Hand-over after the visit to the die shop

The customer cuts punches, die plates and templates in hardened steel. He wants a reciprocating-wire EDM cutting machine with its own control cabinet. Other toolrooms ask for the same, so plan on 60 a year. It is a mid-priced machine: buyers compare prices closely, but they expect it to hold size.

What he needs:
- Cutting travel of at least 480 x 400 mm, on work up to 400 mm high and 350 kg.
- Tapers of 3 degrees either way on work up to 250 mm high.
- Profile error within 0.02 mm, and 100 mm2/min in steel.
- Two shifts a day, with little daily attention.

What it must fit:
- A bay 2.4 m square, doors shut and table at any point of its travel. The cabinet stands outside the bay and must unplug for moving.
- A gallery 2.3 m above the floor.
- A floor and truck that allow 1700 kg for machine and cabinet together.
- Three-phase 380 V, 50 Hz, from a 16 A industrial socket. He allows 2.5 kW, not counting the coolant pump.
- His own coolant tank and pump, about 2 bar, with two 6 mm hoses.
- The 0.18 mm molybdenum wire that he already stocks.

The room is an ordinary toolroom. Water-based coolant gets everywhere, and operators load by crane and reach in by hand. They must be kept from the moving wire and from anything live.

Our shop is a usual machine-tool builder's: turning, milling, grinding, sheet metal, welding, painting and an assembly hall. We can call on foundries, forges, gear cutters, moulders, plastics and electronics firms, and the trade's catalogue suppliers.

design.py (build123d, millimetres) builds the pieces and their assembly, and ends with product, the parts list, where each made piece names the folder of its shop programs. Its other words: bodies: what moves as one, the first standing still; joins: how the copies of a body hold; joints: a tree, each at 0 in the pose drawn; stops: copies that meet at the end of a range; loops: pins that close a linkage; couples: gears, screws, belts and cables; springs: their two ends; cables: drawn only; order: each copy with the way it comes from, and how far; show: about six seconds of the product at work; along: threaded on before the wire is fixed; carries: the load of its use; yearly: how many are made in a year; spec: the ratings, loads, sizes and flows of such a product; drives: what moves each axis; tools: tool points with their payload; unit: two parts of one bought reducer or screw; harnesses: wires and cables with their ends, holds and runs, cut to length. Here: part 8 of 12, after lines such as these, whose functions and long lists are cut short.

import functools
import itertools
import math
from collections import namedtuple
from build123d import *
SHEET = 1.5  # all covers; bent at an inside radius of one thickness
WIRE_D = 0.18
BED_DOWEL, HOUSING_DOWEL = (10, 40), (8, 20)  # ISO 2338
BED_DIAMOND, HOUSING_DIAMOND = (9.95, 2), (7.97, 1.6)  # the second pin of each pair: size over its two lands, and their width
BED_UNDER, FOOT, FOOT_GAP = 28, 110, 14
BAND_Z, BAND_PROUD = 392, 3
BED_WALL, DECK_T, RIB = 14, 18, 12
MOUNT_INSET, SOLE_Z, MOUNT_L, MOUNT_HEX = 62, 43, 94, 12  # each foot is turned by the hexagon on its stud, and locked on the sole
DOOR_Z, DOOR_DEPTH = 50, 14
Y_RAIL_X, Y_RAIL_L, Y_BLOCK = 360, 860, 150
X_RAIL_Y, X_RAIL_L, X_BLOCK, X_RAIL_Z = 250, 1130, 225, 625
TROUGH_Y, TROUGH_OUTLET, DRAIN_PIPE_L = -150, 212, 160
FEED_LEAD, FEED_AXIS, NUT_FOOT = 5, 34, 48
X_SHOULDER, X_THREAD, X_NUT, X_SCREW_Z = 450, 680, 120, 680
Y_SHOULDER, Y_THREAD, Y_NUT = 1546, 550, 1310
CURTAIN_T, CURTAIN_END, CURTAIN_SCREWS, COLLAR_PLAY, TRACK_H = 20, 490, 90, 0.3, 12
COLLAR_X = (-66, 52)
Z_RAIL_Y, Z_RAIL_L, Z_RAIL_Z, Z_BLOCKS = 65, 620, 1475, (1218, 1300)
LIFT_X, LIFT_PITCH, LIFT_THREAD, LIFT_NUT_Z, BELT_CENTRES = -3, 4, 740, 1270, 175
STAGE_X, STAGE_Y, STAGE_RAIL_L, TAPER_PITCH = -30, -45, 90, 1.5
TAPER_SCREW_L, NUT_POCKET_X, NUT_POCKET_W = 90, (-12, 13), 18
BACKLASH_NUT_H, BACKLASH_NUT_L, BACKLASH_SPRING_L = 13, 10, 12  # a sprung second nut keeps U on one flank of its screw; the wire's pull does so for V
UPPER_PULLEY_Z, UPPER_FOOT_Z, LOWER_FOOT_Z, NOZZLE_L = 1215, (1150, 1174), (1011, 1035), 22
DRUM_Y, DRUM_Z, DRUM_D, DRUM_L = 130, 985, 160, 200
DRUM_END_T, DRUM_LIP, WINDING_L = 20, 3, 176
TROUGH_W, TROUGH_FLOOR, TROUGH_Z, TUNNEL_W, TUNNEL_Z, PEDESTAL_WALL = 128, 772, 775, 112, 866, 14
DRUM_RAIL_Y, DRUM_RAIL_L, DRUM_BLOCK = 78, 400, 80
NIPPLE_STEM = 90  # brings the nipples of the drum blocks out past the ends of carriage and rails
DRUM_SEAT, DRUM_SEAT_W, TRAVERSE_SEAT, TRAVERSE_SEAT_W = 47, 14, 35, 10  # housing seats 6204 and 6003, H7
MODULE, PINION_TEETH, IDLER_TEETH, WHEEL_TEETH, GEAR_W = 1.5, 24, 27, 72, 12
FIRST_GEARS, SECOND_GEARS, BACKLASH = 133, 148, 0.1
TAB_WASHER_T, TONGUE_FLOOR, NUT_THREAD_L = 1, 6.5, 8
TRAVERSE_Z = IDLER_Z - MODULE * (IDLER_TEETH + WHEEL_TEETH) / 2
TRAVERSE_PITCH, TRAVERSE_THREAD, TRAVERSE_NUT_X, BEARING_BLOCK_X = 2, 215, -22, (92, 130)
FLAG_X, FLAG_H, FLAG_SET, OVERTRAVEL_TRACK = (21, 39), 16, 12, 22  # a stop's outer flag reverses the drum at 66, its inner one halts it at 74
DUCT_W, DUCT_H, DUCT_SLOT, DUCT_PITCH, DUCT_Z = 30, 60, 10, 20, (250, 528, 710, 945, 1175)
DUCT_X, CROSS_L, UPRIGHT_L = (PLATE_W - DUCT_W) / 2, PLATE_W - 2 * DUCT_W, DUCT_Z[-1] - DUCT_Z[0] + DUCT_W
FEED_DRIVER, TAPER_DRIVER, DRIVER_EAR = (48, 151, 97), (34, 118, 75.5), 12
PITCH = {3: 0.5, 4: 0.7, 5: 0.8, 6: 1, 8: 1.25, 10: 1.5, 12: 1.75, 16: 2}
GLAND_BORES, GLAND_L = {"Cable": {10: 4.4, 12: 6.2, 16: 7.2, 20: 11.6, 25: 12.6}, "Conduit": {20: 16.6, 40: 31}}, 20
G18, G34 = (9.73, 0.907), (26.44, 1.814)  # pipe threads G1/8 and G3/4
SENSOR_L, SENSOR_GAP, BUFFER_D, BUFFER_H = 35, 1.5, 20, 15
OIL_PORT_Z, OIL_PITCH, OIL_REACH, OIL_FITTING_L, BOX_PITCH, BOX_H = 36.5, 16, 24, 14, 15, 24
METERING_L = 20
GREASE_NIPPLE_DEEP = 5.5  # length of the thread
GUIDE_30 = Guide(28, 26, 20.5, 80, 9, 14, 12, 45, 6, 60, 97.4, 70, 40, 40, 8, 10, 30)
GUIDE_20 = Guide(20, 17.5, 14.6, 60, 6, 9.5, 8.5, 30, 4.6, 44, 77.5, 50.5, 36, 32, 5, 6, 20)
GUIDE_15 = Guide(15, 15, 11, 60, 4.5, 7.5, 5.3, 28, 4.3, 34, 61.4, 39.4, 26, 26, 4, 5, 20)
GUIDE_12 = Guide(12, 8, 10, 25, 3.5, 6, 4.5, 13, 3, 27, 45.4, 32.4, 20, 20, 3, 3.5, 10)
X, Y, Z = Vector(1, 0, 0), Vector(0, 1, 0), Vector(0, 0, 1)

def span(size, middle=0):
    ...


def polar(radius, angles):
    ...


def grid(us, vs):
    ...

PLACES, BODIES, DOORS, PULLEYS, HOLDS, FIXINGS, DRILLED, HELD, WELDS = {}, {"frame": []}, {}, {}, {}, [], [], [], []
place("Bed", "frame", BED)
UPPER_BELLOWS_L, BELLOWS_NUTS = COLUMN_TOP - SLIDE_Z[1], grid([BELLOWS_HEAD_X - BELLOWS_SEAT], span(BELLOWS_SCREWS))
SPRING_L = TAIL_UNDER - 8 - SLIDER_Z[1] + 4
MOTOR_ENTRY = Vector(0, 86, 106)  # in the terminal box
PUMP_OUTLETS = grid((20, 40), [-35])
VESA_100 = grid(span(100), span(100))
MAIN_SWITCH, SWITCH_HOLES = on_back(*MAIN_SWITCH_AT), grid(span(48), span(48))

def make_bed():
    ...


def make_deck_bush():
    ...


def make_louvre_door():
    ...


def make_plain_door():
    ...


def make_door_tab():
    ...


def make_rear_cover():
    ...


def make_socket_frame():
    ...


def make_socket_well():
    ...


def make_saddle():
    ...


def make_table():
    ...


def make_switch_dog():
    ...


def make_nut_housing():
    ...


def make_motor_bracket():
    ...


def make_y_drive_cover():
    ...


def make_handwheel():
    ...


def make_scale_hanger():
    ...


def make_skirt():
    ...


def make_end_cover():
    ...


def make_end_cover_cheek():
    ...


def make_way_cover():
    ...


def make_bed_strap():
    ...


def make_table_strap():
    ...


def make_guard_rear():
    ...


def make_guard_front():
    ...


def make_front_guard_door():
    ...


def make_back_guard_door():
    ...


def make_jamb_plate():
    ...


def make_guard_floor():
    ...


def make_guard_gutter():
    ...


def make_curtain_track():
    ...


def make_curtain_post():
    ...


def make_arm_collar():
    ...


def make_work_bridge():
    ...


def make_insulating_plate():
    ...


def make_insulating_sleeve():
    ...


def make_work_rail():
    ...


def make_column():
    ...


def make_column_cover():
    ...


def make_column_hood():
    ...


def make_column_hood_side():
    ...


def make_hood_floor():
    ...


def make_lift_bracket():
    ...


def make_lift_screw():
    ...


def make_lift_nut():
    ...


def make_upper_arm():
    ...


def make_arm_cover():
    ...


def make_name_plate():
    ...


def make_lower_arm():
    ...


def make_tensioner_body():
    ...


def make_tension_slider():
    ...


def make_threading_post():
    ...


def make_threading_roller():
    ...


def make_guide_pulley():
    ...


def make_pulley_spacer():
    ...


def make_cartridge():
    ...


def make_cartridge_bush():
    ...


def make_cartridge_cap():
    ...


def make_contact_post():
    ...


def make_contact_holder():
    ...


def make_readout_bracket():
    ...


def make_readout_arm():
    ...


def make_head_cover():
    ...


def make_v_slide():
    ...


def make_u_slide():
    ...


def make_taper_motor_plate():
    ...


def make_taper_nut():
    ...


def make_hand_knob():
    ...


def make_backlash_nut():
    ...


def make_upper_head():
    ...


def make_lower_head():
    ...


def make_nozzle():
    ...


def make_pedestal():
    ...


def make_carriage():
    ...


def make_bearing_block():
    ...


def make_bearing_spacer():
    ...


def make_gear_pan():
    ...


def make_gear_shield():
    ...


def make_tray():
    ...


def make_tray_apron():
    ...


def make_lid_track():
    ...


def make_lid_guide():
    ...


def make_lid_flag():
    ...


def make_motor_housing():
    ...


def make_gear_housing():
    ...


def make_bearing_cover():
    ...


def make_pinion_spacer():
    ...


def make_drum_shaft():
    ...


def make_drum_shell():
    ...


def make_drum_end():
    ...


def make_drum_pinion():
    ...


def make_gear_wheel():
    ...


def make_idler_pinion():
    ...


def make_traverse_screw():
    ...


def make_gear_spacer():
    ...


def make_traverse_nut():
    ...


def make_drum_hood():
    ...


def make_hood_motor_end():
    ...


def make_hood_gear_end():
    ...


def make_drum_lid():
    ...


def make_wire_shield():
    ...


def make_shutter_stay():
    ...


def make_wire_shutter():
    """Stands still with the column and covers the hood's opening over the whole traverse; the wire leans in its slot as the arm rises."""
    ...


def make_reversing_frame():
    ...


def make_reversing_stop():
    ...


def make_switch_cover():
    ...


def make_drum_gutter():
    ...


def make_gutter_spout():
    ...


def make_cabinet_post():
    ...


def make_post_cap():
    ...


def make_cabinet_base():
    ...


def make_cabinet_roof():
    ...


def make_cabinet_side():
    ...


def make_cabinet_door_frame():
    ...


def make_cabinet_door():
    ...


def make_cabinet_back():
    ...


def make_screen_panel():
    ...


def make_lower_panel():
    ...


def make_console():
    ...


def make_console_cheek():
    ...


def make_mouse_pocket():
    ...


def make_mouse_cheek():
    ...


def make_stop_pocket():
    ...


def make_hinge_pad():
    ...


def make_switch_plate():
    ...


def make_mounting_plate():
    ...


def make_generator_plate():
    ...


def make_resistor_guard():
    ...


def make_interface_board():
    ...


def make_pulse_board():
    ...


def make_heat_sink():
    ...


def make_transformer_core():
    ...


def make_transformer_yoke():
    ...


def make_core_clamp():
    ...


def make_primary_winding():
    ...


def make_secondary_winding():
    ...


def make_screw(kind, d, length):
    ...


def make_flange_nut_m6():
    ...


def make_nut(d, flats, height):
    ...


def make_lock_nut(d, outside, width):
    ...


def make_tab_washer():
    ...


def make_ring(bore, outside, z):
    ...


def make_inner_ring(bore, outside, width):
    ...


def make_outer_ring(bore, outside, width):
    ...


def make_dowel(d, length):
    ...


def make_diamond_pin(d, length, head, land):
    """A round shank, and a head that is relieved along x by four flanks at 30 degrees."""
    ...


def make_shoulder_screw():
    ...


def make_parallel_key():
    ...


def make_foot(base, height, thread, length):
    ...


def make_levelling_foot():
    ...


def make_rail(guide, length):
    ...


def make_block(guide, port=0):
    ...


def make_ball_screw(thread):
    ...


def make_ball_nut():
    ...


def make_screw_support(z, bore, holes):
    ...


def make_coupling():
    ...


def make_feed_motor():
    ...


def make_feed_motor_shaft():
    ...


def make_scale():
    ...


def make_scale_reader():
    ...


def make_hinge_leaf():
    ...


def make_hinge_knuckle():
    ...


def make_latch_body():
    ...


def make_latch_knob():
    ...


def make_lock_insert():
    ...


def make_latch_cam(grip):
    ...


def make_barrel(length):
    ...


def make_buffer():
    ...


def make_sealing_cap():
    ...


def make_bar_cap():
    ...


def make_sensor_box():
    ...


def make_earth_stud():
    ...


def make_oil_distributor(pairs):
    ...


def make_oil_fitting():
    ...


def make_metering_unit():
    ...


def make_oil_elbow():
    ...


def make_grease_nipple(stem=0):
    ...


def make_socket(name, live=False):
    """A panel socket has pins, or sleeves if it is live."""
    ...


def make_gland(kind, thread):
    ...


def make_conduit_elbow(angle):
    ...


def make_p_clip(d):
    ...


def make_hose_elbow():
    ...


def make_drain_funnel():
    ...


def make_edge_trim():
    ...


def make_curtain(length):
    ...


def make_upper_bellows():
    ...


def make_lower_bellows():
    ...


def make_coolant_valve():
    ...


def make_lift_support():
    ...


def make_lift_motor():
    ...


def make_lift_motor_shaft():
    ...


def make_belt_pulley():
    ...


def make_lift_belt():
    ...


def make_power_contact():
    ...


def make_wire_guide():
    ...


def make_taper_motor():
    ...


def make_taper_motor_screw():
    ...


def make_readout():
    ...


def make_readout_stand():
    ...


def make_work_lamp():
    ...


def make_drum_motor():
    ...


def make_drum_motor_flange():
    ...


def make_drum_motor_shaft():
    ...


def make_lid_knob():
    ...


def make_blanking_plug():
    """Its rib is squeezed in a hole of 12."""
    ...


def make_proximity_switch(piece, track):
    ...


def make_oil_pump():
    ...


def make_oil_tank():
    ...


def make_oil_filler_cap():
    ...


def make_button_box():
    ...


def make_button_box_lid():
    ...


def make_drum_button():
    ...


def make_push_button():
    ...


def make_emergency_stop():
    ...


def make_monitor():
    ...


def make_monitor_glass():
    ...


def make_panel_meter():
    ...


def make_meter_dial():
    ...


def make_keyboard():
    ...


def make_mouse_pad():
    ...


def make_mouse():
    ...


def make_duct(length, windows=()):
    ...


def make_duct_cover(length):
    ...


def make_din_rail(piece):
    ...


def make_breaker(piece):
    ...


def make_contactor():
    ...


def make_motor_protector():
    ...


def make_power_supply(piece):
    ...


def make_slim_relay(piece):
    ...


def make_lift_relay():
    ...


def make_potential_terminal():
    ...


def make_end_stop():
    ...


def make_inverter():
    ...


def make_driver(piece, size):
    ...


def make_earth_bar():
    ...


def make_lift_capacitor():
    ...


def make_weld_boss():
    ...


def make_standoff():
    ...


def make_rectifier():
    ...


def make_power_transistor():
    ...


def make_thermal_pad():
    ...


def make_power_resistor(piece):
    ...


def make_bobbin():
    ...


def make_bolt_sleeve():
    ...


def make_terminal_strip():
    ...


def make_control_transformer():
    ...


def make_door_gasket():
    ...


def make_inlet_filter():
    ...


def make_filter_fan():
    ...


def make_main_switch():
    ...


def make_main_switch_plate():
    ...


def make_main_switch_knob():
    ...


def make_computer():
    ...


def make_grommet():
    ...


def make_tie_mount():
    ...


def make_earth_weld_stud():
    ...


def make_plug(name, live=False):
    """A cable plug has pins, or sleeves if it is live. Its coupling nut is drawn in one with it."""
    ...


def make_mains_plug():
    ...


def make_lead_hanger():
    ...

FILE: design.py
def copies(piece, shape):
    return [location * shape for location in PLACES[piece]]


if __name__ == "__main__":
    assembly = Compound(children=[
        *copies("Bed", make_bed()),  # Bed
        *copies("Levelling foot", make_levelling_foot()),  # Levelling foot
        *copies("Nut M16", make_nut(16, 24, 14.8)),  # Nut M16
        *copies("Louvre door", make_louvre_door()),  # Louvre door
        *copies("Hinge leaf", make_hinge_leaf()),  # Hinge leaf
        *copies("Hinge knuckle", make_hinge_knuckle()),  # Hinge knuckle
        *copies("Button screw M4x10", make_screw("Button", 4, 10)),  # Button screw M4x10
        *copies("Latch body", make_latch_body()),  # Latch body
        *copies("Latch knob", make_latch_knob()),  # Latch knob
        *copies("Panel nut M16", make_nut(16, 19, 4)),  # Panel nut M16
        *copies("Bed latch cam", make_latch_cam(DOOR_DEPTH + BAND_PROUD + BED_WALL)),  # Bed latch cam
        *copies("Plain door", make_plain_door()),  # Plain door
        *copies("Rear cover", make_rear_cover()),  # Rear cover
        *copies("Button screw M5x10", make_screw("Button", 5, 10)),  # Button screw M5x10
        *copies("Socket frame", make_socket_frame()),  # Socket frame
        *copies("Socket well", make_socket_well()),  # Socket well
        *copies("Axes socket", make_socket("Axes")),  # Axes socket
        *copies("Panel nut M42", make_nut(42, 50, 4)),  # Panel nut M42
        *copies("Motors socket", make_socket("Motors")),  # Motors socket
        *copies("Pulses socket", make_socket("Pulses")),  # Pulses socket
        *copies("Panel nut M22", make_nut(22, 26, 4)),  # Panel nut M22
        *copies("Supply socket", make_socket("Supply")),  # Supply socket
        *copies("Door tab", make_door_tab()),  # Door tab
        *copies("Drain funnel", make_drain_funnel()),  # Drain funnel
        *copies("Bar cap", make_bar_cap()),  # Bar cap
        *copies("Sensor box", make_sensor_box()),  # Sensor box
        *copies("Cap screw M4x12", make_screw("Cap", 4, 12)),  # Cap screw M4x12
        *copies("Earth stud", make_earth_stud()),  # Earth stud
        *copies("Lock washer", make_ring(6.4, 11, (0, 1))),  # Lock washer
        *copies("Nut M6", make_nut(6, 10, 5.2)),  # Nut M6
        *copies("Saddle", make_saddle()),  # Saddle
        *copies("Table", make_table()),  # Table
        *copies("Y rail", make_rail(GUIDE_30, Y_RAIL_L)),  # Y rail
        *copies("Cap screw M8x30", make_screw("Cap", 8, 30)),  # Cap screw M8x30
        *copies("Y block", make_block(GUIDE_30, OIL_PORT_Z)),  # Y block
        *copies("X rail", make_rail(GUIDE_30, X_RAIL_L)),  # X rail
        *copies("X block", make_block(GUIDE_30, OIL_PORT_Z)),  # X block
        *copies("Y ball screw", make_ball_screw(Y_THREAD)),  # Y ball screw
        *copies("Fixed support rings", make_ring(20, 30, (0, 47))),  # Fixed support rings
        *copies("Lock nut M20", make_lock_nut(20, 32, 6)),  # Lock nut M20
        *copies("Free support bearing", make_ring(20, 42, span(12))),  # Free support bearing
        *copies("Coupling", make_coupling()),  # Coupling
        *copies("Feed motor shaft", make_feed_motor_shaft()),  # Feed motor shaft
        *copies("Handwheel", make_handwheel()),  # Handwheel
        *copies("Fixed support", make_screw_support((2, 37), 30.1, (10, 29))),  # Fixed support
        *copies("Free support", make_screw_support(span(26), 42.1, [0])),  # Free support
        *copies("Motor bracket", make_motor_bracket()),  # Motor bracket
        *copies("Feed motor", make_feed_motor()),  # Feed motor
        *copies("Y ball nut", make_ball_nut()),  # Y ball nut
        *copies("Nut housing", make_nut_housing()),  # Nut housing
        *copies("Cap screw M8x65", make_screw("Cap", 8, 65)),  # Cap screw M8x65
        *copies("Cap screw M8x25", make_screw("Cap", 8, 25)),  # Cap screw M8x25
        *copies("Cap screw M6x20", make_screw("Cap", 6, 20)),  # Cap screw M6x20
        *copies("Oil fitting", make_oil_fitting()),  # Oil fitting
        *copies("Set screw M6x10", make_screw("Set", 6, 10)),  # Set screw M6x10
        *copies("Y drive cover", make_y_drive_cover()),  # Y drive cover
        *copies("X ball screw", make_ball_screw(X_THREAD)),  # X ball screw
        *copies("X ball nut", make_ball_nut()),  # X ball nut
        *copies("Scale", make_scale()),  # Scale
        *copies("Scale reader", make_scale_reader()),  # Scale reader
        *copies("Cap screw M5x20", make_screw("Cap", 5, 20)),  # Cap screw M5x20
        *copies("Cap screw M5x12", make_screw("Cap", 5, 12)),  # Cap screw M5x12
        *copies("Scale hanger", make_scale_hanger()),  # Scale hanger
        *copies("Skirt", make_skirt()),  # Skirt
        *copies("End cover", make_end_cover()),  # End cover
        *copies("End cover cheek", make_end_cover_cheek()),  # End cover cheek
        *copies("Cap screw M6x12", make_screw("Cap", 6, 12)),  # Cap screw M6x12
        *copies("Way cover", make_way_cover()),  # Way cover
        *copies("Travel switch", make_barrel(SENSOR_L)),  # Travel switch
        *copies("Sensor nut", make_nut(12, 17, 4)),  # Sensor nut
        *copies("Switch dog", make_switch_dog()),  # Switch dog
        *copies("Buffer", make_buffer()),  # Buffer
        *copies("Drain pipe", make_ring(20, G34[0], (-DRAIN_PIPE_L, 0))),  # Drain pipe
        *copies("Sealing cap", make_sealing_cap()),  # Sealing cap
        *copies("Saddle oil distributor", make_oil_distributor(4)),  # Saddle oil distributor
        *copies("Cap screw M5x25", make_screw("Cap", 5, 25)),  # Cap screw M5x25
        *copies("Table oil distributor", make_oil_distributor(3)),  # Table oil distributor
        *copies("Oil elbow", make_oil_elbow()),  # Oil elbow
        *copies("Bed strap", make_bed_strap()),  # Bed strap
        *copies("Table strap", make_table_strap()),  # Table strap
        *copies("Cap screw M10x30", make_screw("Cap", 10, 30)),  # Cap screw M10x30
        *copies("Cap screw M10x20", make_screw("Cap", 10, 20)),  # Cap screw M10x20
        *copies("Thin nut M10", make_nut(10, 16, 5)),  # Thin nut M10
        *copies("Cap screw M10x16", make_screw("Cap", 10, 16)),  # Cap screw M10x16
        *copies("Guard floor", make_guard_floor()),  # Guard floor
        *copies("Guard rear", make_guard_rear()),  # Guard rear
        *copies("Guard front", make_guard_front()),  # Guard front
        *copies("Guard gutter", make_guard_gutter()),  # Guard gutter
        *copies("Edge trim", make_edge_trim()),  # Edge trim
        *copies("Button screw M6x12", make_screw("Button", 6, 12)),  # Button screw M6x12
        *copies("Curtain track", make_curtain_track()),  # Curtain track
        *copies("Curtain post", make_curtain_post()),  # Curtain post
        *copies("Arm collar", make_arm_collar()),  # Arm collar
        *copies("Table emergency stop", make_emergency_stop()),  # Table emergency stop
        *copies("Table stop legend", make_ring(22.5, 60, (0, 1))),  # Table stop legend
        *copies("Table stop nut", make_nut(22, 26, 4)),  # Table stop nut
        *copies("Back curtain", make_curtain(CURTAIN_END + COLLAR_X[0])),  # Back curtain
        *copies("Front curtain", make_curtain(CURTAIN_END - COLLAR_X[1])),  # Front curtain
        *copies("Front guard door", make_front_guard_door()),  # Front guard door
        *copies("Guard latch cam", make_latch_cam(SHEET)),  # Guard latch cam
        *copies("Back guard door", make_back_guard_door()),  # Back guard door
        *copies("Jamb plate", make_jamb_plate()),  # Jamb plate
        *copies("Magnetic catch", make_barrel(20)),  # Magnetic catch
        *copies("Door switch", make_barrel(SENSOR_L)),  # Door switch
        *copies("Work bridge", make_work_bridge()),  # Work bridge
        *copies("Insulating plate", make_insulating_plate()),  # Insulating plate
        *copies("Insulating sleeve", make_insulating_sleeve()),  # Insulating sleeve
        *copies("Washer M10", make_ring(10.5, 20, (0, 2))),  # Washer M10
        *copies("Cap screw M10x50", make_screw("Cap", 10, 50)),  # Cap screw M10x50
        *copies("Work rail", make_work_rail()),  # Work rail
        *copies("Column", make_column()),  # Column
        *copies("Column cover", make_column_cover()),  # Column cover
        *copies("Lift bracket", make_lift_bracket()),  # Lift bracket
        *copies("Column hood", make_column_hood()),  # Column hood
        *copies("Lower arm", make_lower_arm()),  # Lower arm
        *copies("Upper arm", make_upper_arm()),  # Upper arm
        *copies("Arm cover", make_arm_cover()),  # Arm cover
        *copies("Tensioner body", make_tensioner_body()),  # Tensioner body
        *copies("Threading post", make_threading_post()),  # Threading post
        *copies("Cap screw M16x100", make_screw("Cap", 16, 100)),  # Cap screw M16x100
        *copies("Column dowel", make_dowel(*BED_DOWEL)),  # Column dowel
        *copies("Bed diamond pin", make_diamond_pin(*BED_DOWEL, *BED_DIAMOND)),  # Bed diamond pin
        *copies("Coolant valve", make_coolant_valve()),  # Coolant valve
        *copies("Cap screw M12x60", make_screw("Cap", 12, 60)),  # Cap screw M12x60
        *copies("Arm dowel", make_dowel(8, 80)),  # Arm dowel
        *copies("Z rail", make_rail(GUIDE_20, Z_RAIL_L)),  # Z rail
        *copies("Z block", make_block(GUIDE_20, GUIDE_20.top - 6)),  # Z block
        *copies("Grease nipple", make_grease_nipple()),  # Grease nipple
        *copies("Long grease nipple", make_grease_nipple(NIPPLE_STEM)),  # Long grease nipple
        *copies("Lift screw", make_lift_screw()),  # Lift screw
        *copies("Lift support", make_lift_support()),  # Lift support
        *copies("Lift support rings", make_ring(15, 24, (0, 36))),  # Lift support rings
        *copies("Lock nut M15", make_lock_nut(15, 25, 5)),  # Lock nut M15
        *copies("Lift nut", make_lift_nut()),  # Lift nut
        *copies("Lift motor", make_lift_motor()),  # Lift motor
        *copies("Lift motor shaft", make_lift_motor_shaft()),  # Lift motor shaft
        *copies("Belt pulley", make_belt_pulley()),  # Belt pulley
        *copies("Set screw M4x5", make_screw("Set", 4, 5)),  # Set screw M4x5
        *copies("Lift belt", make_lift_belt()),  # Lift belt
        *copies("Column hood side", make_column_hood_side()),  # Column hood side
        *copies("Hood floor", make_hood_floor()),  # Hood floor
        *copies("Upper bellows", make_upper_bellows()),  # Upper bellows
        *copies("Lower bellows", make_lower_bellows()),  # Lower bellows
        *copies("Cap screw M4x20", make_screw("Cap", 4, 20)),  # Cap screw M4x20
        *copies("Name plate", make_name_plate()),  # Name plate
        *copies("Tension slider", make_tension_slider()),  # Tension slider
        *copies("Tension rail", make_rail(GUIDE_12, STAGE_RAIL_L)),  # Tension rail
        *copies("Cap screw M3x10", make_screw("Cap", 3, 10)),  # Cap screw M3x10
        *copies("Tension block", make_block(GUIDE_12)),  # Tension block
        *copies("Tension spring", make_ring(6, 8, (0, SPRING_L))),  # Tension spring
        *copies("Spring guide", make_dowel(5, 55)),  # Spring guide
        *copies("Button screw M4x6", make_screw("Button", 4, 6)),  # Button screw M4x6
        *copies("Arm plug", make_blanking_plug()),  # Arm plug
        *copies("Readout bracket", make_readout_bracket()),  # Readout bracket
        *copies("Readout arm", make_readout_arm()),  # Readout arm
        *copies("Readout stand", make_readout_stand()),  # Readout stand
        *copies("Readout", make_readout()),  # Readout
        *copies("Shoulder screw", make_shoulder_screw()),  # Shoulder screw
        *copies("Stop pin", make_dowel(5, 16)),  # Stop pin
        *copies("Park switch", make_barrel(SENSOR_L)),  # Park switch
        *copies("Wave washer", make_ring(10.5, 20, (0, 0.5))),  # Wave washer
        *copies("Work lamp", make_work_lamp()),  # Work lamp
        *copies("Lamp glass", make_ring(0, 68, (0, 2))),  # Lamp glass
        *copies("Head cover", make_head_cover()),  # Head cover
        *copies("V slide", make_v_slide()),  # V slide
        *copies("U slide", make_u_slide()),  # U slide
        *copies("V rail", make_rail(GUIDE_12, STAGE_RAIL_L)),  # V rail
        *copies("V block", make_block(GUIDE_12)),  # V block
        *copies("U rail", make_rail(GUIDE_12, STAGE_RAIL_L)),  # U rail
        *copies("U block", make_block(GUIDE_12)),  # U block
        *copies("Cap screw M3x6", make_screw("Cap", 3, 6)),  # Cap screw M3x6
        *copies("Taper motor plate", make_taper_motor_plate()),  # Taper motor plate
        *copies("Taper motor", make_taper_motor()),  # Taper motor
        *copies("Taper motor screw", make_taper_motor_screw()),  # Taper motor screw
        *copies("Hand knob", make_hand_knob()),  # Hand knob
        *copies("Taper nut", make_taper_nut()),  # Taper nut
        *copies("Backlash spring", make_ring(9.2, 11.6, (0, BACKLASH_SPRING_L))),  # Backlash spring
        *copies("Backlash nut", make_backlash_nut()),  # Backlash nut
        *copies("Upper head", make_upper_head()),  # Upper head
        *copies("Lower head", make_lower_head()),  # Lower head
        *copies("Nozzle", make_nozzle()),  # Nozzle
        *copies("Wire guide", make_wire_guide()),  # Wire guide
        *copies("Hose elbow", make_hose_elbow()),  # Hose elbow
        *copies("Contact post", make_contact_post()),  # Contact post
        *copies("Contact holder", make_contact_holder()),  # Contact holder
        *copies("Power contact", make_power_contact()),  # Power contact
        *copies("Guide pulley", make_guide_pulley()),  # Guide pulley
        *copies("Nut M5", make_nut(5, 8, 4.7)),  # Nut M5
        *copies("Pulley spacer", make_pulley_spacer()),  # Pulley spacer
        *copies("Cartridge", make_cartridge()),  # Cartridge
        *copies("Cartridge bush", make_cartridge_bush()),  # Cartridge bush
        *copies("Cartridge cap", make_cartridge_cap()),  # Cartridge cap
        *copies("Pulley bearing inner", make_inner_ring(5, 16, 5)),  # Pulley bearing inner
        *copies("Pulley bearing outer", make_outer_ring(5, 16, 5)),  # Pulley bearing outer
        *copies("Threading roller", make_threading_roller()),  # Threading roller
        *copies("Pedestal", make_pedestal()),  # Pedestal
        *copies("Switch cover", make_switch_cover()),  # Switch cover
        *copies("Drum gutter", make_drum_gutter()),  # Drum gutter
        *copies("Carriage", make_carriage()),  # Carriage
        *copies("Bearing block", make_bearing_block()),  # Bearing block
        *copies("Gear pan", make_gear_pan()),  # Gear pan
        *copies("Gear shield", make_gear_shield()),  # Gear shield
        *copies("Tray", make_tray()),  # Tray
        *copies("Tray apron", make_tray_apron()),  # Tray apron
        *copies("Lid track", make_lid_track()),  # Lid track
        *copies("Lid guide", make_lid_guide()),  # Lid guide
        *copies("Motor housing", make_motor_housing()),  # Motor housing
        *copies("Gear housing", make_gear_housing()),  # Gear housing
        *copies("Drum hood", make_drum_hood()),  # Drum hood
        *copies("Hood motor end", make_hood_motor_end()),  # Hood motor end
        *copies("Hood gear end", make_hood_gear_end()),  # Hood gear end
        *copies("Wire shield", make_wire_shield()),  # Wire shield
        *copies("Reversing frame", make_reversing_frame()),  # Reversing frame
        *copies("Cap screw M12x80", make_screw("Cap", 12, 80)),  # Cap screw M12x80
        *copies("Pedestal dowel", make_dowel(*BED_DOWEL)),  # Pedestal dowel
        *copies("Drum rail", make_rail(GUIDE_15, DRUM_RAIL_L)),  # Drum rail
        *copies("Drum block", make_block(GUIDE_15, GUIDE_15.top - 6)),  # Drum block
        *copies("Housing dowel", make_dowel(*HOUSING_DOWEL)),  # Housing dowel
        *copies("Housing diamond pin", make_diamond_pin(*HOUSING_DOWEL, *HOUSING_DIAMOND)),  # Housing diamond pin
        *copies("Cap screw M6x55", make_screw("Cap", 6, 55)),  # Cap screw M6x55
        *copies("Drum shaft", make_drum_shaft()),  # Drum shaft
        *copies("Drum shell", make_drum_shell()),  # Drum shell
        *copies("Wire winding", make_ring(DRUM_D, DRUM_D + 2 * WIRE_D, span(WINDING_L))),  # Wire winding
        *copies("Drum end", make_drum_end()),  # Drum end
        *copies("Drum bearing inner", make_inner_ring(20, DRUM_SEAT, DRUM_SEAT_W)),  # Drum bearing inner
        *copies("Drum bearing outer", make_outer_ring(20, DRUM_SEAT, DRUM_SEAT_W)),  # Drum bearing outer
        *copies("Traverse bearing inner", make_inner_ring(17, TRAVERSE_SEAT, TRAVERSE_SEAT_W)),  # Traverse bearing inner
        *copies("Traverse bearing outer", make_outer_ring(17, TRAVERSE_SEAT, TRAVERSE_SEAT_W)),  # Traverse bearing outer
        *copies("Bearing cover", make_bearing_cover()),  # Bearing cover
        *copies("Pinion spacer", make_pinion_spacer()),  # Pinion spacer
        *copies("Bearing spacer", make_bearing_spacer()),  # Bearing spacer
        *copies("Drum motor", make_drum_motor()),  # Drum motor
        *copies("Drum motor flange", make_drum_motor_flange()),  # Drum motor flange
        *copies("Drum motor shaft", make_drum_motor_shaft()),  # Drum motor shaft
        *copies("Drum pinion", make_drum_pinion()),  # Drum pinion
        *copies("Gear wheel", make_gear_wheel()),  # Gear wheel
        *copies("Idler pinion", make_idler_pinion()),  # Idler pinion
        *copies("Traverse screw", make_traverse_screw()),  # Traverse screw
        *copies("Gear spacer", make_gear_spacer()),  # Gear spacer
        *copies("Parallel key", make_parallel_key()),  # Parallel key
        *copies("Lock nut M17", make_lock_nut(17, 28, 5)),  # Lock nut M17
        *copies("Tab washer", make_tab_washer()),  # Tab washer
        *copies("Traverse nut", make_traverse_nut()),  # Traverse nut
        *copies("Shutter stay", make_shutter_stay()),  # Shutter stay
        *copies("Wire shutter", make_wire_shutter()),  # Wire shutter
        *copies("Grease plug", make_blanking_plug()),  # Grease plug
        *copies("Drum lid", make_drum_lid()),  # Drum lid
        *copies("Lid knob", make_lid_knob()),  # Lid knob
        *copies("Lid flag", make_lid_flag()),  # Lid flag
        *copies("Reversing stop", make_reversing_stop()),  # Reversing stop
        *copies("Overtravel switch", make_proximity_switch("Overtravel switch", OVERTRAVEL_TRACK)),  # Overtravel switch
        *copies("Reversing switch", make_proximity_switch("Reversing switch", 0)),  # Reversing switch
        *copies("Oil pump", make_oil_pump()),  # Oil pump
        *copies("Oil tank", make_oil_tank()),  # Oil tank
        *copies("Oil filler cap", make_oil_filler_cap()),  # Oil filler cap
        *copies("Metering unit", make_metering_unit()),  # Metering unit
        *copies("Button box", make_button_box()),  # Button box
        *copies("Button box lid", make_button_box_lid()),  # Button box lid
        *copies("Drum button", make_drum_button()),  # Drum button
        *copies("Cabinet base", make_cabinet_base()),  # Cabinet base
        *copies("Cabinet roof", make_cabinet_roof()),  # Cabinet roof
        *copies("Cabinet side", make_cabinet_side()),  # Cabinet side
        *copies("Cabinet door frame", make_cabinet_door_frame()),  # Cabinet door frame
        *copies("Cabinet back", make_cabinet_back()),  # Cabinet back
        *copies("Screen panel", make_screen_panel()),  # Screen panel
        *copies("Console", make_console()),  # Console
        *copies("Lower panel", make_lower_panel()),  # Lower panel
        *copies("Mouse pocket", make_mouse_pocket()),  # Mouse pocket
        *copies("Stop pocket", make_stop_pocket()),  # Stop pocket
        *copies("Console cheek", make_console_cheek()),  # Console cheek
        *copies("Mouse cheek", make_mouse_cheek()),  # Mouse cheek
        *copies("Cabinet foot", make_foot(40, 8, 10, 48)),  # Cabinet foot
        *copies("Weld nut", make_nut(10, 17, 8)),  # Weld nut
        *copies("Cabinet post", make_cabinet_post()),  # Cabinet post
        *copies("Post cap", make_post_cap()),  # Post cap
        *copies("Cabinet door", make_cabinet_door()),  # Cabinet door
        *copies("Hinge pad", make_hinge_pad()),  # Hinge pad
        *copies("Lock body", make_latch_body()),  # Lock body
        *copies("Lock insert", make_lock_insert()),  # Lock insert
        *copies("Cabinet latch cam", make_latch_cam(DOOR_DEPTH + SHEET)),  # Cabinet latch cam
        *copies("Door gasket", make_door_gasket()),  # Door gasket
        *copies("Inlet filter", make_inlet_filter()),  # Inlet filter
        *copies("Monitor", make_monitor()),  # Monitor
        *copies("Monitor glass", make_monitor_glass()),  # Monitor glass
        *copies("Weld stud", make_ring(0, 5, (-10, 0))),  # Weld stud
        *copies("Panel meter", make_panel_meter()),  # Panel meter
        *copies("Meter dial", make_meter_dial()),  # Meter dial
        *copies("Start button", make_push_button()),  # Start button
        *copies("Stop button", make_push_button()),  # Stop button
        *copies("Emergency stop", make_emergency_stop()),  # Emergency stop
        *copies("Stop legend", make_ring(22.5, 60, (0, 1))),  # Stop legend
        *copies("Keyboard", make_keyboard()),  # Keyboard
        *copies("Mouse pad", make_mouse_pad()),  # Mouse pad
        *copies("Mouse", make_mouse()),  # Mouse
        *copies("Grommet", make_grommet()),  # Grommet
        *copies("Computer", make_computer()),  # Computer
        *copies("Switch plate", make_switch_plate()),  # Switch plate
        *copies("Mounting plate", make_mounting_plate()),  # Mounting plate
        *copies("Weld boss", make_weld_boss()),  # Weld boss
        *copies("Upright duct", make_duct(UPRIGHT_L, [z - (DUCT_Z[0] + DUCT_Z[-1]) / 2 for z in DUCT_Z])),  # Upright duct
        *copies("Cross duct", make_duct(CROSS_L)),  # Cross duct
        *copies("Upright duct cover", make_duct_cover(UPRIGHT_L)),  # Upright duct cover
        *copies("Cross duct cover", make_duct_cover(CROSS_L)),  # Cross duct cover
        *copies("Long DIN rail", make_din_rail("Long DIN rail")),  # Long DIN rail
        *copies("End stop", make_end_stop()),  # End stop
        *copies("Potential terminal", make_potential_terminal()),  # Potential terminal
        *copies("Computer supply", make_power_supply("Computer supply")),  # Computer supply
        *copies("Control supply", make_power_supply("Control supply")),  # Control supply
        *copies("Drive supply", make_power_supply("Drive supply")),  # Drive supply
        *copies("Pump starter", make_slim_relay("Pump starter")),  # Pump starter
        *copies("Motor protector", make_motor_protector()),  # Motor protector
        *copies("Contactor", make_contactor()),  # Contactor
        *copies("Control breaker", make_breaker("Control breaker")),  # Control breaker
        *copies("Transformer breaker", make_breaker("Transformer breaker")),  # Transformer breaker
        *copies("Main breaker", make_breaker("Main breaker")),  # Main breaker
        *copies("Short DIN rail", make_din_rail("Short DIN rail")),  # Short DIN rail
        *copies("Safety relay", make_slim_relay("Safety relay")),  # Safety relay
        *copies("Lift relay", make_lift_relay()),  # Lift relay
        *copies("Inverter", make_inverter()),  # Inverter
        *copies("Feed driver", make_driver("Feed driver", FEED_DRIVER)),  # Feed driver
        *copies("Taper driver", make_driver("Taper driver", TAPER_DRIVER)),  # Taper driver
        *copies("Earth bar", make_earth_bar()),  # Earth bar
        *copies("Lift capacitor", make_lift_capacitor()),  # Lift capacitor
        *copies("Interface board", make_interface_board()),  # Interface board
        *copies("Standoff", make_standoff()),  # Standoff
        *copies("Generator plate", make_generator_plate()),  # Generator plate
        *copies("Rectifier", make_rectifier()),  # Rectifier
        *copies("Pulse board", make_pulse_board()),  # Pulse board
        *copies("Heat sink", make_heat_sink()),  # Heat sink
        *copies("Power transistor", make_power_transistor()),  # Power transistor
        *copies("Thermal pad", make_thermal_pad()),  # Thermal pad
        *copies("Brake resistor", make_power_resistor("Brake resistor")),  # Brake resistor
        *copies("Limiting resistor", make_power_resistor("Limiting resistor")),  # Limiting resistor
        *copies("Resistor guard", make_resistor_guard()),  # Resistor guard
        *copies("Tie mount", make_tie_mount()),  # Tie mount
        *copies("Transformer core", make_transformer_core()),  # Transformer core
        *copies("Transformer yoke", make_transformer_yoke()),  # Transformer yoke
        *copies("Bobbin", make_bobbin()),  # Bobbin
        *copies("Primary winding", make_primary_winding()),  # Primary winding
        *copies("Secondary winding", make_secondary_winding()),  # Secondary winding
        *copies("Core clamp", make_core_clamp()),  # Core clamp
        *copies("Bolt sleeve", make_bolt_sleeve()),  # Bolt sleeve
        *copies("Cap screw M6x60", make_screw("Cap", 6, 60)),  # Cap screw M6x60
        *copies("Flange nut M6", make_flange_nut_m6()),  # Flange nut M6
        *copies("Cap screw M6x140", make_screw("Cap", 6, 140)),  # Cap screw M6x140
        *copies("Terminal strip", make_terminal_strip()),  # Terminal strip
        *copies("Control transformer", make_control_transformer()),  # Control transformer
        *copies("Filter fan", make_filter_fan()),  # Filter fan
        *copies("Main switch", make_main_switch()),  # Main switch
        *copies("Main switch plate", make_main_switch_plate()),  # Main switch plate
        *copies("Main switch knob", make_main_switch_knob()),  # Main switch knob
        *copies("Cable gland M20", make_gland("Cable", 20)),  # Cable gland M20
        *copies("Cable gland M25", make_gland("Cable", 25)),  # Cable gland M25
        *copies("Panel nut M20", make_nut(20, 24, 4)),  # Panel nut M20
        *copies("Axes outlet", make_socket("Axes", live=True)),  # Axes outlet
        *copies("Motors outlet", make_socket("Motors", live=True)),  # Motors outlet
        *copies("Pulses outlet", make_socket("Pulses", live=True)),  # Pulses outlet
        *copies("Supply outlet", make_socket("Supply", live=True)),  # Supply outlet
        *copies("Pump outlet", make_socket("Pump", live=True)),  # Pump outlet
        *copies("Axes plug", make_plug("Axes")),  # Axes plug
        *copies("Axes sleeve plug", make_plug("Axes", live=True)),  # Axes sleeve plug
        *copies("Motors plug", make_plug("Motors")),  # Motors plug
        *copies("Motors sleeve plug", make_plug("Motors", live=True)),  # Motors sleeve plug
        *copies("Pulses plug", make_plug("Pulses")),  # Pulses plug
        *copies("Pulses sleeve plug", make_plug("Pulses", live=True)),  # Pulses sleeve plug
        *copies("Supply plug", make_plug("Supply")),  # Supply plug
        *copies("Supply sleeve plug", make_plug("Supply", live=True)),  # Supply sleeve plug
        *copies("Mains plug", make_mains_plug()),  # Mains plug
        *copies("Lead hanger", make_lead_hanger()),  # Lead hanger
        *copies("Earth weld stud", make_earth_weld_stud()),  # Earth weld stud
        *copies("Deck bush", make_deck_bush()),  # Deck bush
        *copies("P-clip 9", make_p_clip(9)),  # P-clip 9
        *copies("Cable gland M10", make_gland("Cable", 10)),  # Cable gland M10
        *copies("P-clip 12", make_p_clip(12)),  # P-clip 12
        *copies("P-clip 4", make_p_clip(4)),  # P-clip 4
        *copies("P-clip 14", make_p_clip(14)),  # P-clip 14
        *copies("P-clip 6", make_p_clip(6)),  # P-clip 6
        *copies("Conduit elbow 60", make_conduit_elbow(60)),  # Conduit elbow 60
        *copies("Conduit elbow 90", make_conduit_elbow(90)),  # Conduit elbow 90
        *copies("P-clip 22", make_p_clip(22)),  # P-clip 22
        *copies("Cable gland M12", make_gland("Cable", 12)),  # Cable gland M12
        *copies("Conduit gland M40", make_gland("Conduit", 40)),  # Conduit gland M40
        *copies("P-clip 7", make_p_clip(7)),  # P-clip 7
        *copies("P-clip 10", make_p_clip(10)),  # P-clip 10
        *copies("Cable gland M16", make_gland("Cable", 16)),  # Cable gland M16
        *copies("Conduit gland M20", make_gland("Conduit", 20)),  # Conduit gland M20
        *copies("Gutter spout", make_gutter_spout()),  # Gutter spout
        *copies("Cap screw M8x16", make_screw("Cap", 8, 16)),  # Cap screw M8x16
    ])

# ---------------------------------------------------------------- product

GREY, TEAL, OLIVE, RED, DARK = "#d3d5d9 paint", "#15808f paint", "#a3821e paint", "#d8481c paint", "#4a4a48 paint"
BLACK, ZINC, GROUND, BLACKENED = "black plastic", "zinc steel", "ground steel", "blackened steel"
IRON, DC01, S235, C45, BRONZE, ALUMINIUM, ACETAL = "cast iron", "steel DC01", "mild steel S235", "steel C45", "bronze CuSn12", "aluminium 6061-T6", "acetal (POM)"
SCREW_STANDARDS = {"Cap": "ISO4762", "Button": "ISO7380", "Set": "ISO4026"}
PIECES, GROUPS = {}, {}


def made(material, finish, *names, **more):
    PIECES.update({name: {"folder": name.lower().replace(" ", "_"), "material": material, "finish": finish, **more} for name in names})


def bought(name, sold_as, material, finish, grams, **more):
    PIECES[name] = {"bought": sold_as, "material": material, "finish": finish, "grams": grams, **more}


def thread(male, d, pitch, start, end):
    return [{"male": male, "d": d, "pitch": pitch, "from": start, "to": end}]


def outer(d, pitch, z):
    return thread(True, d, pitch, (0, 0, z[0]), (0, 0, z[1]))


def inner(d, pitch, z, spots=((0, 0),)):
    return [entry for spot in spots for entry in thread(False, d, pitch, (*spot, z[0]), (*spot, z[1]))]


made(IRON, GREY, "Bed", "Saddle", "Table", "Column", "Pedestal", "Motor housing")
made(IRON, TEAL, "Carriage", "Gear housing")
made(IRON, OLIVE, "Upper arm", "Lower arm")
made(IRON, RED, "Work bridge")
made(DC01, TEAL, "Louvre door", "Plain door", "Door tab", "Rear cover", "Socket frame", "Socket well", "Skirt", "End cover", "End cover cheek", "Way cover", "Y drive cover",
     "Guard floor", "Guard rear", "Guard front", "Guard gutter", "Curtain track", "Front guard door", "Back guard door", "Column cover", "Column hood",
     "Column hood side", "Hood floor", "Arm cover", "Head cover", "Tray", "Tray apron", "Drum hood", "Hood motor end", "Hood gear end", "Wire shield", "Drum lid", "Drum gutter",
     "Gear pan", "Gear shield", "Lid track", "Lid flag")
made(DC01, GREY, "Switch cover", "Cabinet base", "Cabinet roof", "Cabinet side", "Cabinet door frame", "Cabinet door", "Cabinet back", "Screen panel",
     "Console", "Console cheek", "Lower panel", "Mouse pocket", "Mouse cheek", "Stop pocket")
made("galvanised steel DX51D", ZINC, "Mounting plate")
made(S235, DARK, "Bed strap", "Table strap", "Shutter stay")
made(S235, TEAL, "Curtain post", "Jamb plate", "Lid guide", "Gutter spout")
made(S235, GREY, "Scale hanger", "Readout bracket", "Lift bracket")
made(S235, ZINC, "Switch dog", "Reversing frame", "Reversing stop")
made(C45, BLACKENED, "Nut housing", "V slide", "U slide", "Drum pinion", "Gear wheel", "Gear spacer", "Pinion spacer", "Bearing spacer", "Bearing block")
made(C45, "steel", "Lift screw", "Traverse screw", "Drum shaft", "Drum shell")
made(BRONZE, "bronze", "Lift nut", "Traverse nut", "Taper nut", "Backlash nut", "Idler pinion")
made("stainless steel 420", GROUND, "Work rail")
made("bearing steel 100Cr6", GROUND, "Guide pulley")
made(ALUMINIUM, OLIVE, "Upper head", "Lower head")
made(ALUMINIUM, "aluminium", "Deck bush")
made(ALUMINIUM, TEAL, "Tensioner body")
made("aluminium 6063-T6", TEAL, "Cabinet post")
made(ALUMINIUM, GREY, "Readout arm")
made(ALUMINIUM, "aluminium", "Handwheel", "Hand knob", "Motor bracket", "Taper motor plate", "Tension slider", "Bearing cover")
made(ALUMINIUM, DARK, "Threading post")
made("brass C360", "brass", "Cartridge", "Contact holder")
made(ACETAL, BLACK, "Cartridge cap", "Threading roller")
made(ACETAL, "#15808f plastic", "Post cap", "Wire shutter")
made(ACETAL, "white plastic", "Nozzle")
made("HDPE", "#15808f plastic", "Arm collar")
made("stainless steel 303", "steel", "Pulley spacer")
made("phenolic laminate", "#6b3a1c plastic", "Insulating plate", "Insulating sleeve", "Drum end", "Cartridge bush", "Contact post")
made("galvanised steel DX51D", ZINC, "Generator plate", "Resistor guard")
made(S235, GREY, "Hinge pad", "Switch plate")
made(S235, "black paint", "Core clamp")
made("electrical steel M400-50A", "steel", "Transformer core", "Transformer yoke")
made("copper winding", "copper", "Primary winding", "Secondary winding")
made("aluminium 6063-T6", "black anodised", "Heat sink")
made("FR4", "#1c6b3a plastic", "Interface board", "Pulse board")
for piece, threads in {
        "Lift screw": outer(20, LIFT_PITCH, (-LIFT_THREAD, -15)) + outer(15, 1, (42, 35)),
        "Lift nut": inner(20, LIFT_PITCH, (-10, 45)),
        "Traverse screw": outer(20, TRAVERSE_PITCH, (-TRAVERSE_THREAD, -8)) + outer(17, 1, [SECOND_GEARS - BEARING_BLOCK_X[0] + GEAR_W + z for z in (NUT_THREAD_L, -0.5)]),
        "Drum shaft": outer(17, 1, [FIRST_GEARS + GEAR_W + z for z in (NUT_THREAD_L, -0.5)]),
        "Traverse nut": thread(False, 20, TRAVERSE_PITCH, *[(x, 0, TRAVERSE_Z - TROUGH_Z) for x in span(40)]),
        "Guide pulley": outer(5, 0.8, (-33, -26.5)),
        "Taper nut": inner(8, TAPER_PITCH, (0, -15)),
        "Backlash nut": inner(8, TAPER_PITCH, (BACKLASH_NUT_L, 0)),
        "Nozzle": outer(16, 1.5, (-7, -1.5)),
        "Upper head": inner(16, 1.5, (UPPER_FOOT_Z[0], UPPER_FOOT_Z[0] + 9)),
        "Lower head": inner(16, 1.5, (LOWER_FOOT_Z[1], LOWER_FOOT_Z[1] - 9))}.items():
    PIECES[piece]["threads"] = threads

for axis, guide, length, rail_grams, block_grams in (
        ("X", GUIDE_30, X_RAIL_L, 4.47, 880), ("Y", GUIDE_30, Y_RAIL_L, 4.47, 880), ("Z", GUIDE_20, Z_RAIL_L, 2.21, 300), ("Drum", GUIDE_15, DRUM_RAIL_L, 1.45, 180),
        *[(axis, GUIDE_12, STAGE_RAIL_L, 0.65, 54) for axis in ("U", "V", "Tension")]):
    sold_as = f"profile rail and carriage {guide.width if guide.width < 28 else 30}, {length} long"
    bought(f"{axis} rail", sold_as, "bearing steel", GROUND, round(rail_grams * length))
    bought(f"{axis} block", sold_as, "bearing steel", GROUND, block_grams,
           threads=inner(guide.thread, PITCH[guide.thread], (guide.top, guide.top - guide.deep), grid(span(guide.along), span(guide.across))))

for piece, guide, z in (("X block", GUIDE_30, OIL_PORT_Z), ("Y block", GUIDE_30, OIL_PORT_Z), ("Z block", GUIDE_20, GUIDE_20.top - 6), ("Drum block", GUIDE_15, GUIDE_15.top - 6)):
    for x in span(guide.block_l):
        PIECES[piece]["threads"] += thread(False, 6, 1, (x, 0, z), (x - math.copysign(7, x), 0, z))
for axis, length in (("X", X_THREAD), ("Y", Y_THREAD)):
    sold_as = f"ball screw and nut 25 x {FEED_LEAD}, thread {length} long"
    bought(f"{axis} ball screw", sold_as, "bearing steel", GROUND, round(3.4 * length + 210), threads=outer(20, 1, (53, 41)))
    bought(f"{axis} ball nut", sold_as, "bearing steel", GROUND, 368, threads=thread(False, 6, 1, *[(*polar(r, [22.5])[0], 5) for r in (31, 24)]))
for sold_as, *parts in (
        ("fixed-end bearing unit BK20", ("Fixed support", C45, BLACKENED, 1035), ("Fixed support rings", "bearing steel", GROUND, 123)),
        ("free-end bearing unit BF20", ("Free support", C45, BLACKENED, 686), ("Free support bearing", "bearing steel", GROUND, 70)),
        ("flanged fixed-end bearing unit FK15", ("Lift support", C45, BLACKENED, 228), ("Lift support rings", "bearing steel", GROUND, 37)),
        ("stepper motor NEMA 34 x 118, 8.5 N m, 4.2 A, two shaft ends", ("Feed motor", "steel", "black paint", 3570), ("Feed motor shaft", "steel", "steel", 230)),
        ("reversible gear motor 90, 220 V 60 W, 140 rpm, 3.4 N m", ("Lift motor", "steel", DARK, 3900), ("Lift motor shaft", "steel", "steel", 65)),
        ("lead screw stepper motor 17 x 34, Tr8 x 1.5, 0.28 N m, 1.3 A", ("Taper motor", "steel", "black paint", 220), ("Taper motor screw", "stainless steel 304", "steel", 42)),
        ("three-phase motor IEC 71 B5, 380 V 370 W, 1370 rpm", ("Drum motor", "aluminium", "#4b5057 paint", 4300), ("Drum motor flange", "aluminium", "aluminium", 500), ("Drum motor shaft", "steel", "steel", 1200)),
        ("sealed glass linear scale, 720 long, 5 micron, 5 V", ("Scale", "aluminium", "#e4e0d2 paint", 2200), ("Scale reader", "aluminium", "#e4e0d2 paint", 310)),
        ("cabinet hinge 12 x 56 with weld-on knuckle and opening stop", ("Hinge leaf", S235, TEAL, 55), ("Hinge knuckle", S235, TEAL, 18)),
        ("quarter-turn latch M16 with wing knob", ("Latch body", "zinc", "chrome", 18), ("Latch knob", "zinc", "chrome", 20)),
        ("quarter-turn latch M16 with insert for a double-bit key", ("Lock body", "zinc", "chrome", 18), ("Lock insert", "zinc", "chrome", 14)),
        ("electric oil pump 24 V 10 W with 1 l tank and timer", ("Oil pump", "ABS", BLACK, 1300), ("Oil tank", "PC", "#1d3576 plastic", 190), ("Oil filler cap", "PP", "#e07a18 plastic", 10)),
        ("push-button station, one button 22 mm, 230 V 3 A", ("Button box", "ABS", BLACK, 50), ("Button box lid", "ABS", "#e08a1e plastic", 45), ("Drum button", "PA6", "#1c8a46 plastic", 35)),
        ("gooseneck machine lamp 24 V 20 W", ("Work lamp", "steel", "black paint", 750), ("Lamp glass", "glass", "#a9d6d8 plastic", 18)),
        ("panel monitor 15 in, 12 V 20 W", ("Monitor", "steel", "#2c2d30 paint", 2400), ("Monitor glass", "glass", "#c4c6c9 plastic", 240)),
        ("lockable load-break switch, 3 poles, 500 V 20 A, four-hole front fixing", ("Main switch", "PA6", BLACK, 130), ("Main switch plate", "PA6", "#e8b414 plastic", 15), ("Main switch knob", "PA6", "#c8281e plastic", 30)),
        ("moving-coil panel meter 48, 3 V 1 mA at full scale", ("Panel meter", "ABS", BLACK, 70), ("Meter dial", "acrylic", "white plastic", 2))):
    for piece, *data in parts:
        bought(piece, sold_as, *data)
for piece, threads in {
        "Lift motor": inner(6, 1, (0, -14), polar(52, range(45, 360, 90))),
        "Drum motor": thread(False, 25, 1.5, tuple(MOTOR_ENTRY), tuple(MOTOR_ENTRY - Z * 12)),
        "Taper motor": inner(3, 0.5, (0, 4.5), grid(span(31), span(31))),
        "Oil pump": inner(6, 1, (143, 135), PUMP_OUTLETS),
        "Taper motor screw": outer(8, TAPER_PITCH, (-TAPER_SCREW_L, -2)),
        "Monitor": inner(4, 0.7, (-40, -30), VESA_100),
        "Main switch": inner(4, 0.7, (-SHEET, -10), SWITCH_HOLES),
        **dict.fromkeys(("Latch body", "Lock body"), outer(16, 1.5, (-10, 0))),
        **dict.fromkeys(("Latch knob", "Lock insert"), outer(8, 1, (-14, -10)))}.items():
    PIECES[piece]["threads"] = threads
for bearing, number in (("Pulley", 625), ("Drum", 6204), ("Traverse", 6003)):
    PIECES.update({f"{bearing} bearing {ring}": {"bought": f"BEARING {number}"} for ring in ("inner", "outer")})
for piece, grip in (("Bed latch cam", 31), ("Guard latch cam", 2), ("Cabinet latch cam", 16)):
    bought(piece, f"ramped cam for a quarter-turn latch, grip {grip}", S235, ZINC, 20, threads=inner(8, 1, (-10.05, -14)))
for d in (16, 20, 22, 42):
    bought(f"Panel nut M{d}", f"panel nut M{d} x 1.5", "brass C360", "nickel", d // 3, threads=inner(d, 1.5, (0, 4)))
for d, width in ((15, 5), (17, 5), (20, 6)):
    bought(f"Lock nut M{d}", f"slotted lock nut M{d} x 1", C45, BLACKENED, d - 3, threads=inner(d, 1, (0, width)))
for kind, bores in GLAND_BORES.items():
    for d in bores:
        bought(f"{kind} gland M{d}", f"{kind.lower()} gland M{d} x 1.5", "PA6", BLACK, d // 3, threads=outer(d, 1.5, (-9, 0)))
for angle in (60, 90):
    bought(f"Conduit elbow {angle}", f"conduit elbow {angle} degrees, M25 x 1.5", "PA6", BLACK, 20, threads=outer(25, 1.5, (-9, 0)))
for d in (4, 6, 7, 9, 10, 12, 14, 22):
    bought(f"P-clip {d}", f"rubber-lined P-clip {d}, M5", "steel", ZINC, d // 4 + 3)
bought("Hose elbow", "push-in elbow G1/8 for 6 mm hose", "brass C360", "nickel", 28, threads=outer(*G18, (-7, 0)))
bought("Levelling foot", "swivel levelling foot 70, M16 with hexagon 12 on top, 20 kN", S235, ZINC, 390, threads=outer(16, 2, (MOUNT_L - MOUNT_HEX, FOOT_GAP - 5)))
bought("Cabinet foot", "levelling foot 40, M10 x 40", S235, ZINC, 100, threads=outer(10, 1.5, (48, 8)))
bought("Flange nut M6", "hexagon flange nut DIN 6923 M6", S235, ZINC, 3.4, threads=inner(6, 1, (0, 6)))
bought("Weld nut", "hexagon weld nut DIN 929 M10", S235, GREY, 10, threads=inner(10, 1.5, (0, 8)))
bought("Drain funnel", "drain funnel 56 with spigot 25", "PVC", "#e8b414 plastic", 20)
bought("Coupling", "jaw coupling 40 x 60, clamp hubs 17 and 14, 17 N m", "aluminium", "aluminium", 170)
bought("Edge trim", "edge trim 8 x 12 for 1.5 sheet", "rubber", "#e0401c plastic", 150)
bought("Magnetic catch", "setting bolt M12 x 1 with holding magnet, 25 N", "stainless steel 430", "steel", 16, threads=outer(12, 1, (0, -20)))
bought("Travel switch", "inductive sensor M12, flush, 4 mm, PNP NC 24 V, M8 plug", "brass C360", "nickel", 22, threads=outer(12, 1, (0, -SENSOR_L)))
bought("Park switch", "inductive sensor M12 for all metals, flush, 4 mm, PNP NO 24 V 0.2 A, M8 plug", "brass C360", "nickel", 22, threads=outer(12, 1, (0, -SENSOR_L)))
bought("Door switch", "inductive safety switch M12, flush, 2 mm, PNP 24 V, IP68, M8 plug", "stainless steel 304", "steel", 24, threads=outer(12, 1, (0, -SENSOR_L)))
bought("Sensor nut", "panel nut M12 x 1", "brass C360", "nickel", 4, threads=inner(12, 1, (0, 4)))
bought("Sensor box", "passive sensor distribution box, 10 ports M8, 24 V 4 A, with lead", "PBT-GF30", BLACK, 140)
bought("Earth stud", "earth stud M6 with hexagon collar", "brass C360", "brass", 9, threads=outer(6, 1, (-8, 0)) + outer(6, 1, (14, 4)))
bought("Buffer", "rubber buffer 20 x 15 M6, one stud 8 mm", "rubber NBR", "black rubber", 11, threads=outer(6, 1, (-8, 0)))
bought("Bar cap", "ribbed hole plug 50 mm, flat head 82", "rubber NBR", "#d9b91c rubber", 24)
bought("Drain pipe", "pipe nipple G3/4 x 160", "PVC", "#55585c plastic", 45, threads=outer(*G34, (0, -16)))
bought("Sealing cap", "end cap seal VK 75 x 7, NBR on a steel cup", "rubber NBR", "black rubber", 45)
bought("Saddle oil distributor", "oil distributor, 8 ports for 4 mm tube, 6 metering units", "aluminium", "aluminium", 120)
bought("Table oil distributor", "oil distributor, 6 ports for 4 mm tube, 4 metering units and a plug", "aluminium", "aluminium", 95)
bought("Oil fitting", "compression fitting M6 for 4 mm tube", "brass C360", "brass", 6, threads=outer(6, 1, (-5, 0)))
bought("Oil elbow", "swivel compression elbow M6 for 4 mm tube", "brass C360", "brass", 11, threads=outer(6, 1, (-5, 0)))
bought("Metering unit", "oil metering unit M6 with check valve, rate 0", "brass C360", "brass", 12, threads=outer(6, 1, (-5, 0)) + inner(6, 1, (METERING_L, METERING_L - 7)))
bought("Grease nipple", "grease nipple M6, DIN 71412 A, straight", ZINC, ZINC, 3.1, threads=outer(6, 1, (-GREASE_NIPPLE_DEEP, 0)))
bought("Long grease nipple", "grease nipple M6 on a hexagon extension 90", S235, ZINC, 30, threads=outer(6, 1, (-GREASE_NIPPLE_DEEP, 0)))
for piece in ("Back curtain", "Front curtain"):
    bought(piece, "flat bellows way cover 162 x 20, 30 folds", "rubber", "black rubber", 260, flexible=True)
for piece, folds in (("Upper bellows", 28), ("Lower bellows", 38)):
    bought(piece, f"bellows way cover 208 x 66, {folds} folds", "rubber", "black rubber", 520, flexible=True)
PIECES["Upper bellows"]["threads"] = inner(4, 0.7, (UPPER_BELLOWS_L, UPPER_BELLOWS_L - 6), BELLOWS_NUTS)
bought("Coolant valve", "needle valve G1/8, panel mounting M16", "brass CW617N", "nickel", 160, threads=outer(16, 1.5, (7, 0)))
bought("Belt pulley", "timing pulley round-tooth 5 mm, 20 teeth, 15 wide, bore 12", "aluminium", "aluminium", 41, threads=thread(False, 4, 0.7, (0, 11.5, 24), (0, 6, 24)))
bought("Lift belt", "timing belt round-tooth 5 mm, 15 wide, endless, 450 long, 90 teeth", "rubber", "black rubber", 23, flexible=True)
bought("Tension spring", "compression spring 1 x 8, 46 coils, free length 110", "stainless spring steel 301", "steel", 6)  # 0.55 N/mm: 20 N as drawn
bought("Backlash spring", "compression spring 1.2 x 11.6, 4 coils, free length 18", "stainless spring steel 301", "steel", 2)  # 4.2 N/mm: 25 N as drawn
bought("Wire winding", "molybdenum EDM wire 0.18, 350 m in one layer", "molybdenum", "steel", 91)
bought("Wire guide", "long-nosed ruby wire guide M8 x 0.75 for 0.18 wire", "stainless steel 304", "steel", 7, threads=outer(8, 0.75, (5, 0)))
bought("Bed diamond pin", "diamond locating pin, hardened and ground, shank 10 m6 x 20, head 9.95 x 20", "tool steel O1", "steel", 20)
bought("Housing diamond pin", "diamond locating pin, hardened and ground, shank 8 m6 x 10, head 7.97 x 10", "tool steel O1", "steel", 6)
bought("Parallel key", "parallel key 5 x 5 x 11", C45, "steel", 2)
bought("Power contact", "carbide power contact 12 x 12 x 14", "tungsten carbide", "steel", 24)
bought("Name plate", "self-adhesive name plate 470 x 108", "aluminium", "#26282a paint", 135)
bought("Shoulder screw", "shoulder screw ISO 7379 10 x 30, M8", "alloy steel 42CrMo4", BLACKENED, 33, threads=outer(8, 1.25, (-13, 0)))
bought("Readout", "two-axis digital readout 24 V 15 W with stand", "ABS", "#2c2d30 plastic", 1400)
bought("Readout stand", "two-axis digital readout 24 V 15 W with stand", "aluminium", GREY, 190, threads=inner(8, 1.25, (0, 11)))
bought("Lid knob", "mushroom knob 24, M5", "aluminium", "chrome", 18, threads=inner(5, 0.8, (0, 11)))
bought("Grease plug", "blanking plug 12", "rubber", "black rubber", 1)
bought("Arm plug", "blanking plug 12", "LDPE", "white plastic", 1)
